**Background**

Laboratories keep aggressive reagents in glass bottles, flasks and apparatus with GL32 screw necks. Ordinary caps for these necks are attacked by the contents or soften in the oven. We need a closed screw cap that outlasts them, is worked by hand, and is washed and reused for years.

**Goals**

- Resist concentrated acids, alkalis, organic solvents, ethanol and bleach, both at the contents and where spills reach.
- Hold liquid in an inverted bottle after closing by hand with no more than 1.5 N m.
- Survive careless tightening to 2.5 N m.
- Stay usable when closed from −50 °C to 200 °C, and survive steam at 121 °C for 20 minutes, fitted loosely.
- Give a firm hold to wet gloves.
- Let the laboratory replace anything that wears.

**Constraints**

- Fits GL32 glass necks to DIN 168-1: right-hand single thread, 4 mm pitch, major diameter 31.30 to 32.00 mm, minor 28.60 to 29.30 mm, flanks at 30° a side.
- The neck thread starts 2 mm below the rim and has two or three turns. The shoulder is 20 mm below the rim. Rims lie between 17 and 28 mm diameter; the narrowest run from 24 to 28 mm.
- The standard allows the mating thread a major diameter of 32.15 to 32.55 mm and a minor diameter of 29.45 to 29.85 mm.
- At most 50 mm across and 32 mm high, to suit bottle racks, and at most 60 g, so that small flasks stay steady.
- No pressure rating is needed.
- 3,000 a year, in lots of a few hundred. Works cost below 12 euros.
- We are a laboratory-ware maker with moulding presses, mills, lathes, a glass shop and sheet-metal work. Suppliers cover seals, semi-finished plastics and metals, castings, springs and printed parts.

The designer's answer:

**What the neck and the hand demand**

The thread is settled by the standard. What remains open is how to seal, what to make the cap from, and how to grip it.

I plan for a closing torque of 1.2 N m, inside the 1.5 N m allowed. With friction of 0.1, a thread contact radius of 15.2 mm and a rim radius of 13 mm, each newton of closing force costs 4/2π + 0.1 × 15.2/cos 30° + 0.1 × 13 ≈ 3.7 N mm. So 1,200 N mm gives about 325 N on the rim.

Careless tightening is the worst load. If friction is only 0.05, the same sum gives 2.16 N mm per newton, and 2,500 N mm becomes about 1,150 N. The thread and skirt must carry that.

**A material for both acid and oven**

Polypropylene melts below 200 °C. PEEK takes the heat but not concentrated sulphuric acid. A cheap plastic shell with a resistant disc inside would protect the contents, but spills would still reach its thread.

That leaves the fluoropolymers. PFA can be injection moulded, but an unscrewing mould in corrosion-proof steel might cost 30,000 euros. Over three years' output that is more than 3 euros a cap, over a quarter of the cost aim, before any material. PTFE needs no mould: it does not flow when it melts, so it is cut from sintered rod, and our lathes can do that. I choose virgin, unfilled PTFE.

Its faults shape the rest of the design. It is soft, it creeps, and it grows far more than glass when heated.

**Keeping the seal when the skirt grows**

The simplest seal is the flat PTFE roof pressed on the glass. On the narrowest rim, 24 to 28 mm, 325 N gives about 2 MPa. At a modulus of 500 MPa a 6 mm roof is pressed in by only 0.02 mm, and what it adds by bending creeps away.

Heat takes far more than that. At 200 °C PTFE has grown by about 2.7%. Over the 11 mm or so from the middle of the loaded thread to a ceiling with a soft seal under it, that is 0.30 mm. The skirt also widens, and on 30° flanks this gives up another 0.24 mm. A bare face has only about 8 mm of skirt below it, but would still lose 0.45 mm and come loose.

An O-ring has enough travel, but its groove would trap the contents. A flat disc needs no groove under the rim and can carry a PTFE film over its whole face.

The standard GL32 liner is such a disc, but its edge is bare silicone, which spills outside the seal would attack. I therefore buy a disc of the same size, 30.2 mm across and 3.3 mm thick, jacketed all round in PFA. Inside is silicone of 60 Shore A, rated from −60 to 200 °C. It is squeezed by 0.7 mm, about a fifth of its thickness. It costs more than the standard liner, but bought finished it needs no punching or bonding from us.

**Stacking up the height**

The liner must seal before the skirt lands on the shoulder. The cavity is 22 mm deep, so the liner's face lies 18.7 mm above the mouth. After the 0.7 mm squeeze the rim stands 19.4 mm above the mouth, and the skirt clears a 20 mm neck by 0.6 mm.

Under a flat roof a wide rim, from 17 to 28 mm, would spread the load over 389 mm² of liner and squeeze it by only 0.4 mm, by estimate, which heat would use up. The roof is therefore recessed inside 22 mm diameter, so that only the liner's outer ring is backed. A wide rim then loads 236 mm² and squeezes it by about 0.4 × 389/236 ≈ 0.66 mm. The narrowest rims still have 1 mm of backing inside their inner edge. The recess is 2 mm deep, because a rim can lift the liner's middle by 1.3 mm before the skirt lands.

The roof is 8 mm thick, which leaves 6 mm over the recess. Bending falls with the cube of thickness, so 4 mm there would dome up to 3.4 times as far under the same load. Cavity and roof make the cap 30 mm high.

**A thread that bears on every turn**

The thread is cut at 32.4 mm major and 29.7 mm minor diameter, which leaves 0.4 to 1.1 mm of play on the diameter. It may be no smaller, since the cold takes about 0.3 mm and a cap at the standard's lower limit would grip the largest neck. That leaves the lathe only 0.15 mm of tolerance, all of it upward. The crests are round, of 1 mm radius, with flanks at 15° a side.

The thread runs 16 mm up from the mouth and ends 2.7 mm below the liner. The neck's first turn therefore bears, and so does the last turn of a three-turn neck. A 45° lead-in, 33.6 mm wide at the mouth, finds the neck.

On the smallest neck, with the cap bored to its upper limit, the teeth overlap by (31.30 − 29.85)/2 = 0.72 mm a side. Two turns then offer about 139 mm², and 1,150 N puts 8 MPa on them on average. The round crests concentrate this, so the overload needs a test.

**Relief and liner seat in one groove**

Above the thread is a relief 32.6 mm across and 4.5 mm wide over its 45° flanks, a little more than one pitch, so the threading tool has somewhere to stop. Its corners are rounded to 0.8 mm so that they rinse clean.

The upper flank leads the liner into a seat 30 mm across and 1.5 mm deep, where 0.2 mm of interference on the diameter holds it. The rest of the liner stands free in the relief, with up to 1.2 mm around it to bulge into. If it slips from its seat, the 29.7 mm crests still catch it. No glue is needed, and the user can prise it out.

**How thick a skirt, and what to hold it by**

The outside is 41 mm, which cleans up from 42 mm rod and leaves 4.3 mm from thread root to rib tip. The sloping flanks try to open the skirt. At 1,150 N the hoop force is 1,150 × tan 30°/2π ≈ 106 N. Over 8 mm of skirt and 3.9 mm of wall below the grooves, that is 3.4 MPa, which opens the diameter by about 0.2 mm. A 2 mm wall would open about twice as far and lose more of the overlap.

For grip I compare a lobed head at the full 50 mm. It would cut the finger force at 1.2 N m from 29 N a side to 24 N. But a 50 mm blank of this height weighs about 90 g with its cavity, so the lobes would have to remove over 30 g, and they need milling.

A straight knurl takes one pass on the lathe: 86 vees of 90°, 0.4 mm deep, at 1.5 mm pitch. They run out into the rounded edges, 2 mm at the top and 1 mm at the foot.

**Turning it from rod**

The rod is faced, turned and knurled while still solid, so the wall does not give under the knurl. A flat-bottomed 22 mm drill opens the cavity and forms the recess, without leaving a point in the roof. Boring follows, then one grooving tool cuts relief and seat. A form tool cuts the thread in light passes, and a second tool takes the crests to facets within 0.07 mm of the round.

The cap is parted off, held in soft jaws, and its top faced and rounded. The thick wall helps it bear the jaws.

**From lathe to bottle**

Caps are deburred, washed, dried and left to settle at 23 °C, because PTFE changes size abruptly near 19 °C. They are checked with go and no-go plugs. The liner is pushed in from the mouth, either way up, and samples are tried on a glass neck.

**Check against the brief**

- **Chemicals:** met on contact by the cap's PTFE and the liner's PFA jacket, which leaves no silicone exposed. Acid and solvent vapours still pass slowly through PFA, so the jacket's thickness and the silicone's life behind it must be settled with the supplier. A cut jacket would expose it, and calls for a new liner. The jacketed disc's squeeze, cold and at 200 °C, and its way in past the thread crests have to be tested.
- **Inverted bottle at 1.5 N m:** to be tested; planned for 1.2 N m.
- **2.5 N m overload:** to be tested. Flank pressure at low friction is the concern: once the skirt opens by 0.2 mm, the 8 MPa becomes about 9.6 MPa, close to where PTFE yields. The lasting set must be worked out, and the flanks reshaped to spread the load if it is too great.
- **200 °C:** the materials are rated for it, but sealing is to be tested, above all on a wide rim. Growth takes about 0.54 mm of the squeeze, and the liner's own growth returns part, roughly 0.15 mm. With the recessed roof a wide rim is left with 0.66 − 0.54 + 0.15 = 0.27 mm, by estimate, where a flat roof would leave next to nothing. The liner's unbacked middle, stiffened by its jacket, takes some of the load and so some of this squeeze; the test has to show how much. The skirt's growth also cuts the thread overlap on the smallest neck from 0.72 to about 0.3 mm, so the hot thread's hold has to be worked out before release. PTFE creeps, so the cap must be tightened again after heating, once it is cool.
- **−50 °C:** to be tested. The thread shrinks by about 0.3 mm. A cap at its lower size limit has 32.4 − 32.0 = 0.4 mm of play on the largest neck, so 0.1 mm is left in the cold.
- **Steam at 121 °C, loose:** met by the ratings of all three materials, PTFE, PFA and silicone, the lowest being 200 °C. Water from steam or washing may creep past the liner into the roof recess, where it would boil in a hot oven and push the liner off its seal. The liner must therefore come out, and both parts be dried, before the cap is closed for the oven. How much water gets in has to be tested.
- **Wet gloves:** to be tested.
- **Replaceable wear part:** met for the liner, which comes out. The jacketed disc is no standard part, so we must stock it as a spare. A worn or crept thread means a new cap. Years of reuse aren't shown; repeated closing, washing and heating must show how long thread and liner last.
- **Neck fit:** thread sizes met, at 32.4 to 32.55 mm and 29.7 to 29.85 mm against the allowed 32.15 to 32.55 mm and 29.45 to 29.85 mm. The skirt clears the shoulder by 0.6 mm at the planned squeeze. A narrow rim may sink up to 1.1 mm, by estimate, leaving 0.2 mm. Harder tightening can land the skirt on the shoulder, but only once the liner is squeezed by 1.3 mm.
- **Size and mass:** met, at 41 mm across, 30 mm high and 50 g with the liner, against 50 mm, 32 mm and 60 g.
- **Volume:** lots of a few hundred suit lathe work, but 3,000 a year isn't shown; the lathe time per cap has to be worked out.
- **Cost below 12 euros:** not costed. Rod without a mould and a one-pass knurl serve it; the jacketed disc works against it and needs a quote.

design.py (build123d, millimetres) builds the pieces and their assembly, and ends with product, the parts list, where each made piece names the folder of its shop programs. Its other words: joins: how the copies of a body hold; order: each copy with the way it comes from, and how far; yearly: how many are made in a year; spec: the ratings, loads, sizes and flows of such a product.

FILE: design.py
from math import cos, pi, radians, tan

from build123d import *


# Outside
CAP_D = 41
CAP_H = 30
TOP_R = 2
FOOT_R = 1

# Grip: straight knurl with vees of 90 degrees
KNURL_PITCH = 1.5
KNURL_DEPTH = 0.4

# Round thread GL32 x 4 to DIN 168-1, right hand, one start: takes a GL32 glass neck
THREAD_D = 32.4  # both diameters +0.15, -0: keeps play on the largest neck at -50 C
CORE_D = 29.7
PITCH = 4
FLANK = 15  # degrees a side
CREST_R = 1  # cut as facets within 0.07 of this arc

# Seal: silicone disc jacketed all round in PFA, sized as a GL32 liner; it takes up waviness, cold flow and heat growth
LINER_D = 30.2
LINER_T = 3.3
SQUEEZE = 0.7  # under the glass rim at the closing torque

# Cavity
ROOF = 8  # the liner seals before the skirt meets the bottle's shoulder
RECESS_D = 22  # backs only the liner's outer ring, so that a wide rim squeezes it enough
RECESS_L = 2  # room for the liner's middle to lift
SEAT_D = 30  # centres and grips the liner
SEAT_L = 1.5
RELIEF_D = 32.6  # thread run-out, and room for the liner to bulge
RELIEF_W = 4.5  # over both 45 degree flanks; the upper one leads the liner in
RELIEF_R = 0.8  # rounded to rinse clean
MOUTH_D = 33.6  # lead-in at 45 degrees

RIBS = round(pi * CAP_D / KNURL_PITCH)
VEE_H = KNURL_DEPTH + 0.1
DEPTH = CAP_H - ROOF
SEAL_Z = DEPTH - LINER_T
SEAT_Z = DEPTH - SEAT_L
THREAD_L = SEAT_Z - RELIEF_W
RELIEF_FROM = THREAD_L + (RELIEF_D - CORE_D) / 2
RELIEF_TO = SEAT_Z - (RELIEF_D - SEAT_D) / 2
LEAD_IN = (MOUTH_D - CORE_D) / 2

# Use: degrees from the first catch of the thread, torques in N mm, weight in N
NECK_LEAD = 2  # from the neck's rim to the start of its thread
RUN_DOWN = (SEAL_Z - LEAD_IN - NECK_LEAD) / PITCH * 360
SEATED = RUN_DOWN + SQUEEZE / PITCH * 360
RUN_TORQUE = 30
CLOSE_TORQUE = 1200
WEIGHT = 0.49
GRIP_AT = [CAP_D / 2, 0, DEPTH]
SCREW_BY = ["thread friction on the glass neck", "liner squeezed on the glass rim"]
SCREW_SOURCE = "turns worked from the thread and the liner's squeeze; torques are usual values, not measured"


def tooth_width(height, flank=FLANK):
    """Width between two flanks that touch the round crest, at a height behind the crest."""
    return 2 * (CREST_R / cos(radians(flank)) + (height - CREST_R) * tan(radians(flank)))


def thread_turn():
    """One turn of the GL32 tooth, its foot sunk into the wall."""
    foot = tooth_width(LEAD_IN) / 2
    with BuildPart() as turn:
        with BuildSketch(Plane.XZ):
            with BuildLine():
                crest = CenterArc((CORE_D / 2 + CREST_R, 0), CREST_R, 90 + FLANK, 180 - 2 * FLANK)
                Polyline(crest @ 1, (MOUTH_D / 2, -foot), (MOUTH_D / 2, foot), crest @ 0)
            make_face()
        sweep(path=Helix(PITCH, PITCH, CORE_D / 2), is_frenet=True)
    return turn.part


def make_cap():
    tooth = thread_turn()
    with BuildPart() as cap:
        # Body, both edges rounded
        with BuildSketch():
            Circle(CAP_D / 2)
        extrude(amount=CAP_H)
        fillet(cap.edges().sort_by(Axis.Z)[-1], TOP_R)
        fillet(cap.edges().sort_by(Axis.Z)[0], FOOT_R)

        # Bore and GL32 thread
        with BuildSketch():
            Circle(THREAD_D / 2)
        extrude(amount=RELIEF_TO, mode=Mode.SUBTRACT)
        for z in range(-PITCH, int(RELIEF_TO), PITCH):
            with Locations((0, 0, z)):
                add(tooth)

        # Thread relief, liner seat and roof recess
        with BuildSketch(Plane.XZ) as relief:
            Polygon((0, THREAD_L - CORE_D / 2), (RELIEF_D / 2, RELIEF_FROM), (RELIEF_D / 2, RELIEF_TO),
                    (SEAT_D / 2, SEAT_Z), (SEAT_D / 2, DEPTH), (RECESS_D / 2, DEPTH),
                    (RECESS_D / 2, DEPTH + RECESS_L), (0, DEPTH + RECESS_L), align=None)
            fillet(relief.vertices().group_by(Axis.X)[-1], RELIEF_R)
        revolve(axis=Axis.Z, mode=Mode.SUBTRACT)

        # Lead-in at the mouth
        with BuildSketch(Plane.XZ):
            Polygon((0, -2 * PITCH), (MOUTH_D / 2 + 2 * PITCH, -2 * PITCH), (0, MOUTH_D / 2), align=None)
        revolve(axis=Axis.Z, mode=Mode.SUBTRACT)

        # Knurl
        with BuildSketch():
            with PolarLocations(CAP_D / 2 - KNURL_DEPTH, RIBS, start_angle=180 / RIBS):
                Polygon((0, 0), (VEE_H, -VEE_H), (VEE_H, VEE_H), align=None)
        extrude(amount=CAP_H, mode=Mode.SUBTRACT)
    return cap.part


def make_liner():
    with BuildPart() as liner:
        # Silicone disc in its PFA jacket, captive behind the thread crests
        with BuildSketch():
            Circle(LINER_D / 2)
        extrude(amount=LINER_T)
    return liner.part


if __name__ == "__main__":
    cap = make_cap()
    liner = make_liner()
    assembly = Compound(children=[
        Location((0, 0, 0)) * cap,  # Cap-1
        Location((0, 0, SEAL_Z)) * liner,  # Liner-1
    ])

product = {
    "name": "PTFE screw cap GL32",
    "yearly": 3000,
    "pieces": {
        "Cap": {"folder": "cap", "material": "PTFE", "finish": "white plastic",
                "threads": [{"male": False, "d": THREAD_D, "pitch": PITCH, "from": [0, 0, 0], "to": [0, 0, THREAD_L]}]},
        "Liner": {"bought": f"Liner disc {LINER_D} x {LINER_T}, silicone 60 Shore A jacketed all round in PFA, -60 to 200 C",
                  "material": "silicone", "finish": "white plastic", "grams": 3},
    },
    "joins": [["Liner-1", "Cap-1", "press"]],
    "order": [{"put": ["Cap-1"]}, {"put": ["Liner-1"], "from": [0, 0, -1], "travel": CAP_H}],
    "spec": {
        "size": [CAP_D, CAP_D, CAP_H],
        "grams": 50,
        "mates": [["Cap-1", "GL32 cap"]],
        "wetted": ["Cap-1", "Liner-1"],
        "meets": ["water", "ethanol", "bleach", "acids", "solvents", "autoclave"],
        "range_c": [-50, 200],
        "acts": [
            {"act": "lift", "mate": "bench", "from": 0, "to": 50, "grip": "Cap-1", "at": GRIP_AT,
             "by": ["weight"], "curve": [[0, WEIGHT], [50, WEIGHT]], "source": "worked"},
            {"act": "screw cap close", "mate": "GL32 neck", "from": 0, "to": SEATED, "grip": "Cap-1", "at": GRIP_AT,
             "hold": "bottle", "by": SCREW_BY, "source": SCREW_SOURCE,
             "curve": [[0, RUN_TORQUE], [RUN_DOWN, RUN_TORQUE], [SEATED, CLOSE_TORQUE]]},
            {"act": "screw cap open", "mate": "GL32 neck", "from": SEATED, "to": 0, "grip": "Cap-1", "at": GRIP_AT,
             "hold": "bottle", "by": SCREW_BY, "source": SCREW_SOURCE,
             "curve": [[SEATED, CLOSE_TORQUE / 2], [RUN_DOWN, RUN_TORQUE], [0, RUN_TORQUE]]},
        ],
    },
}
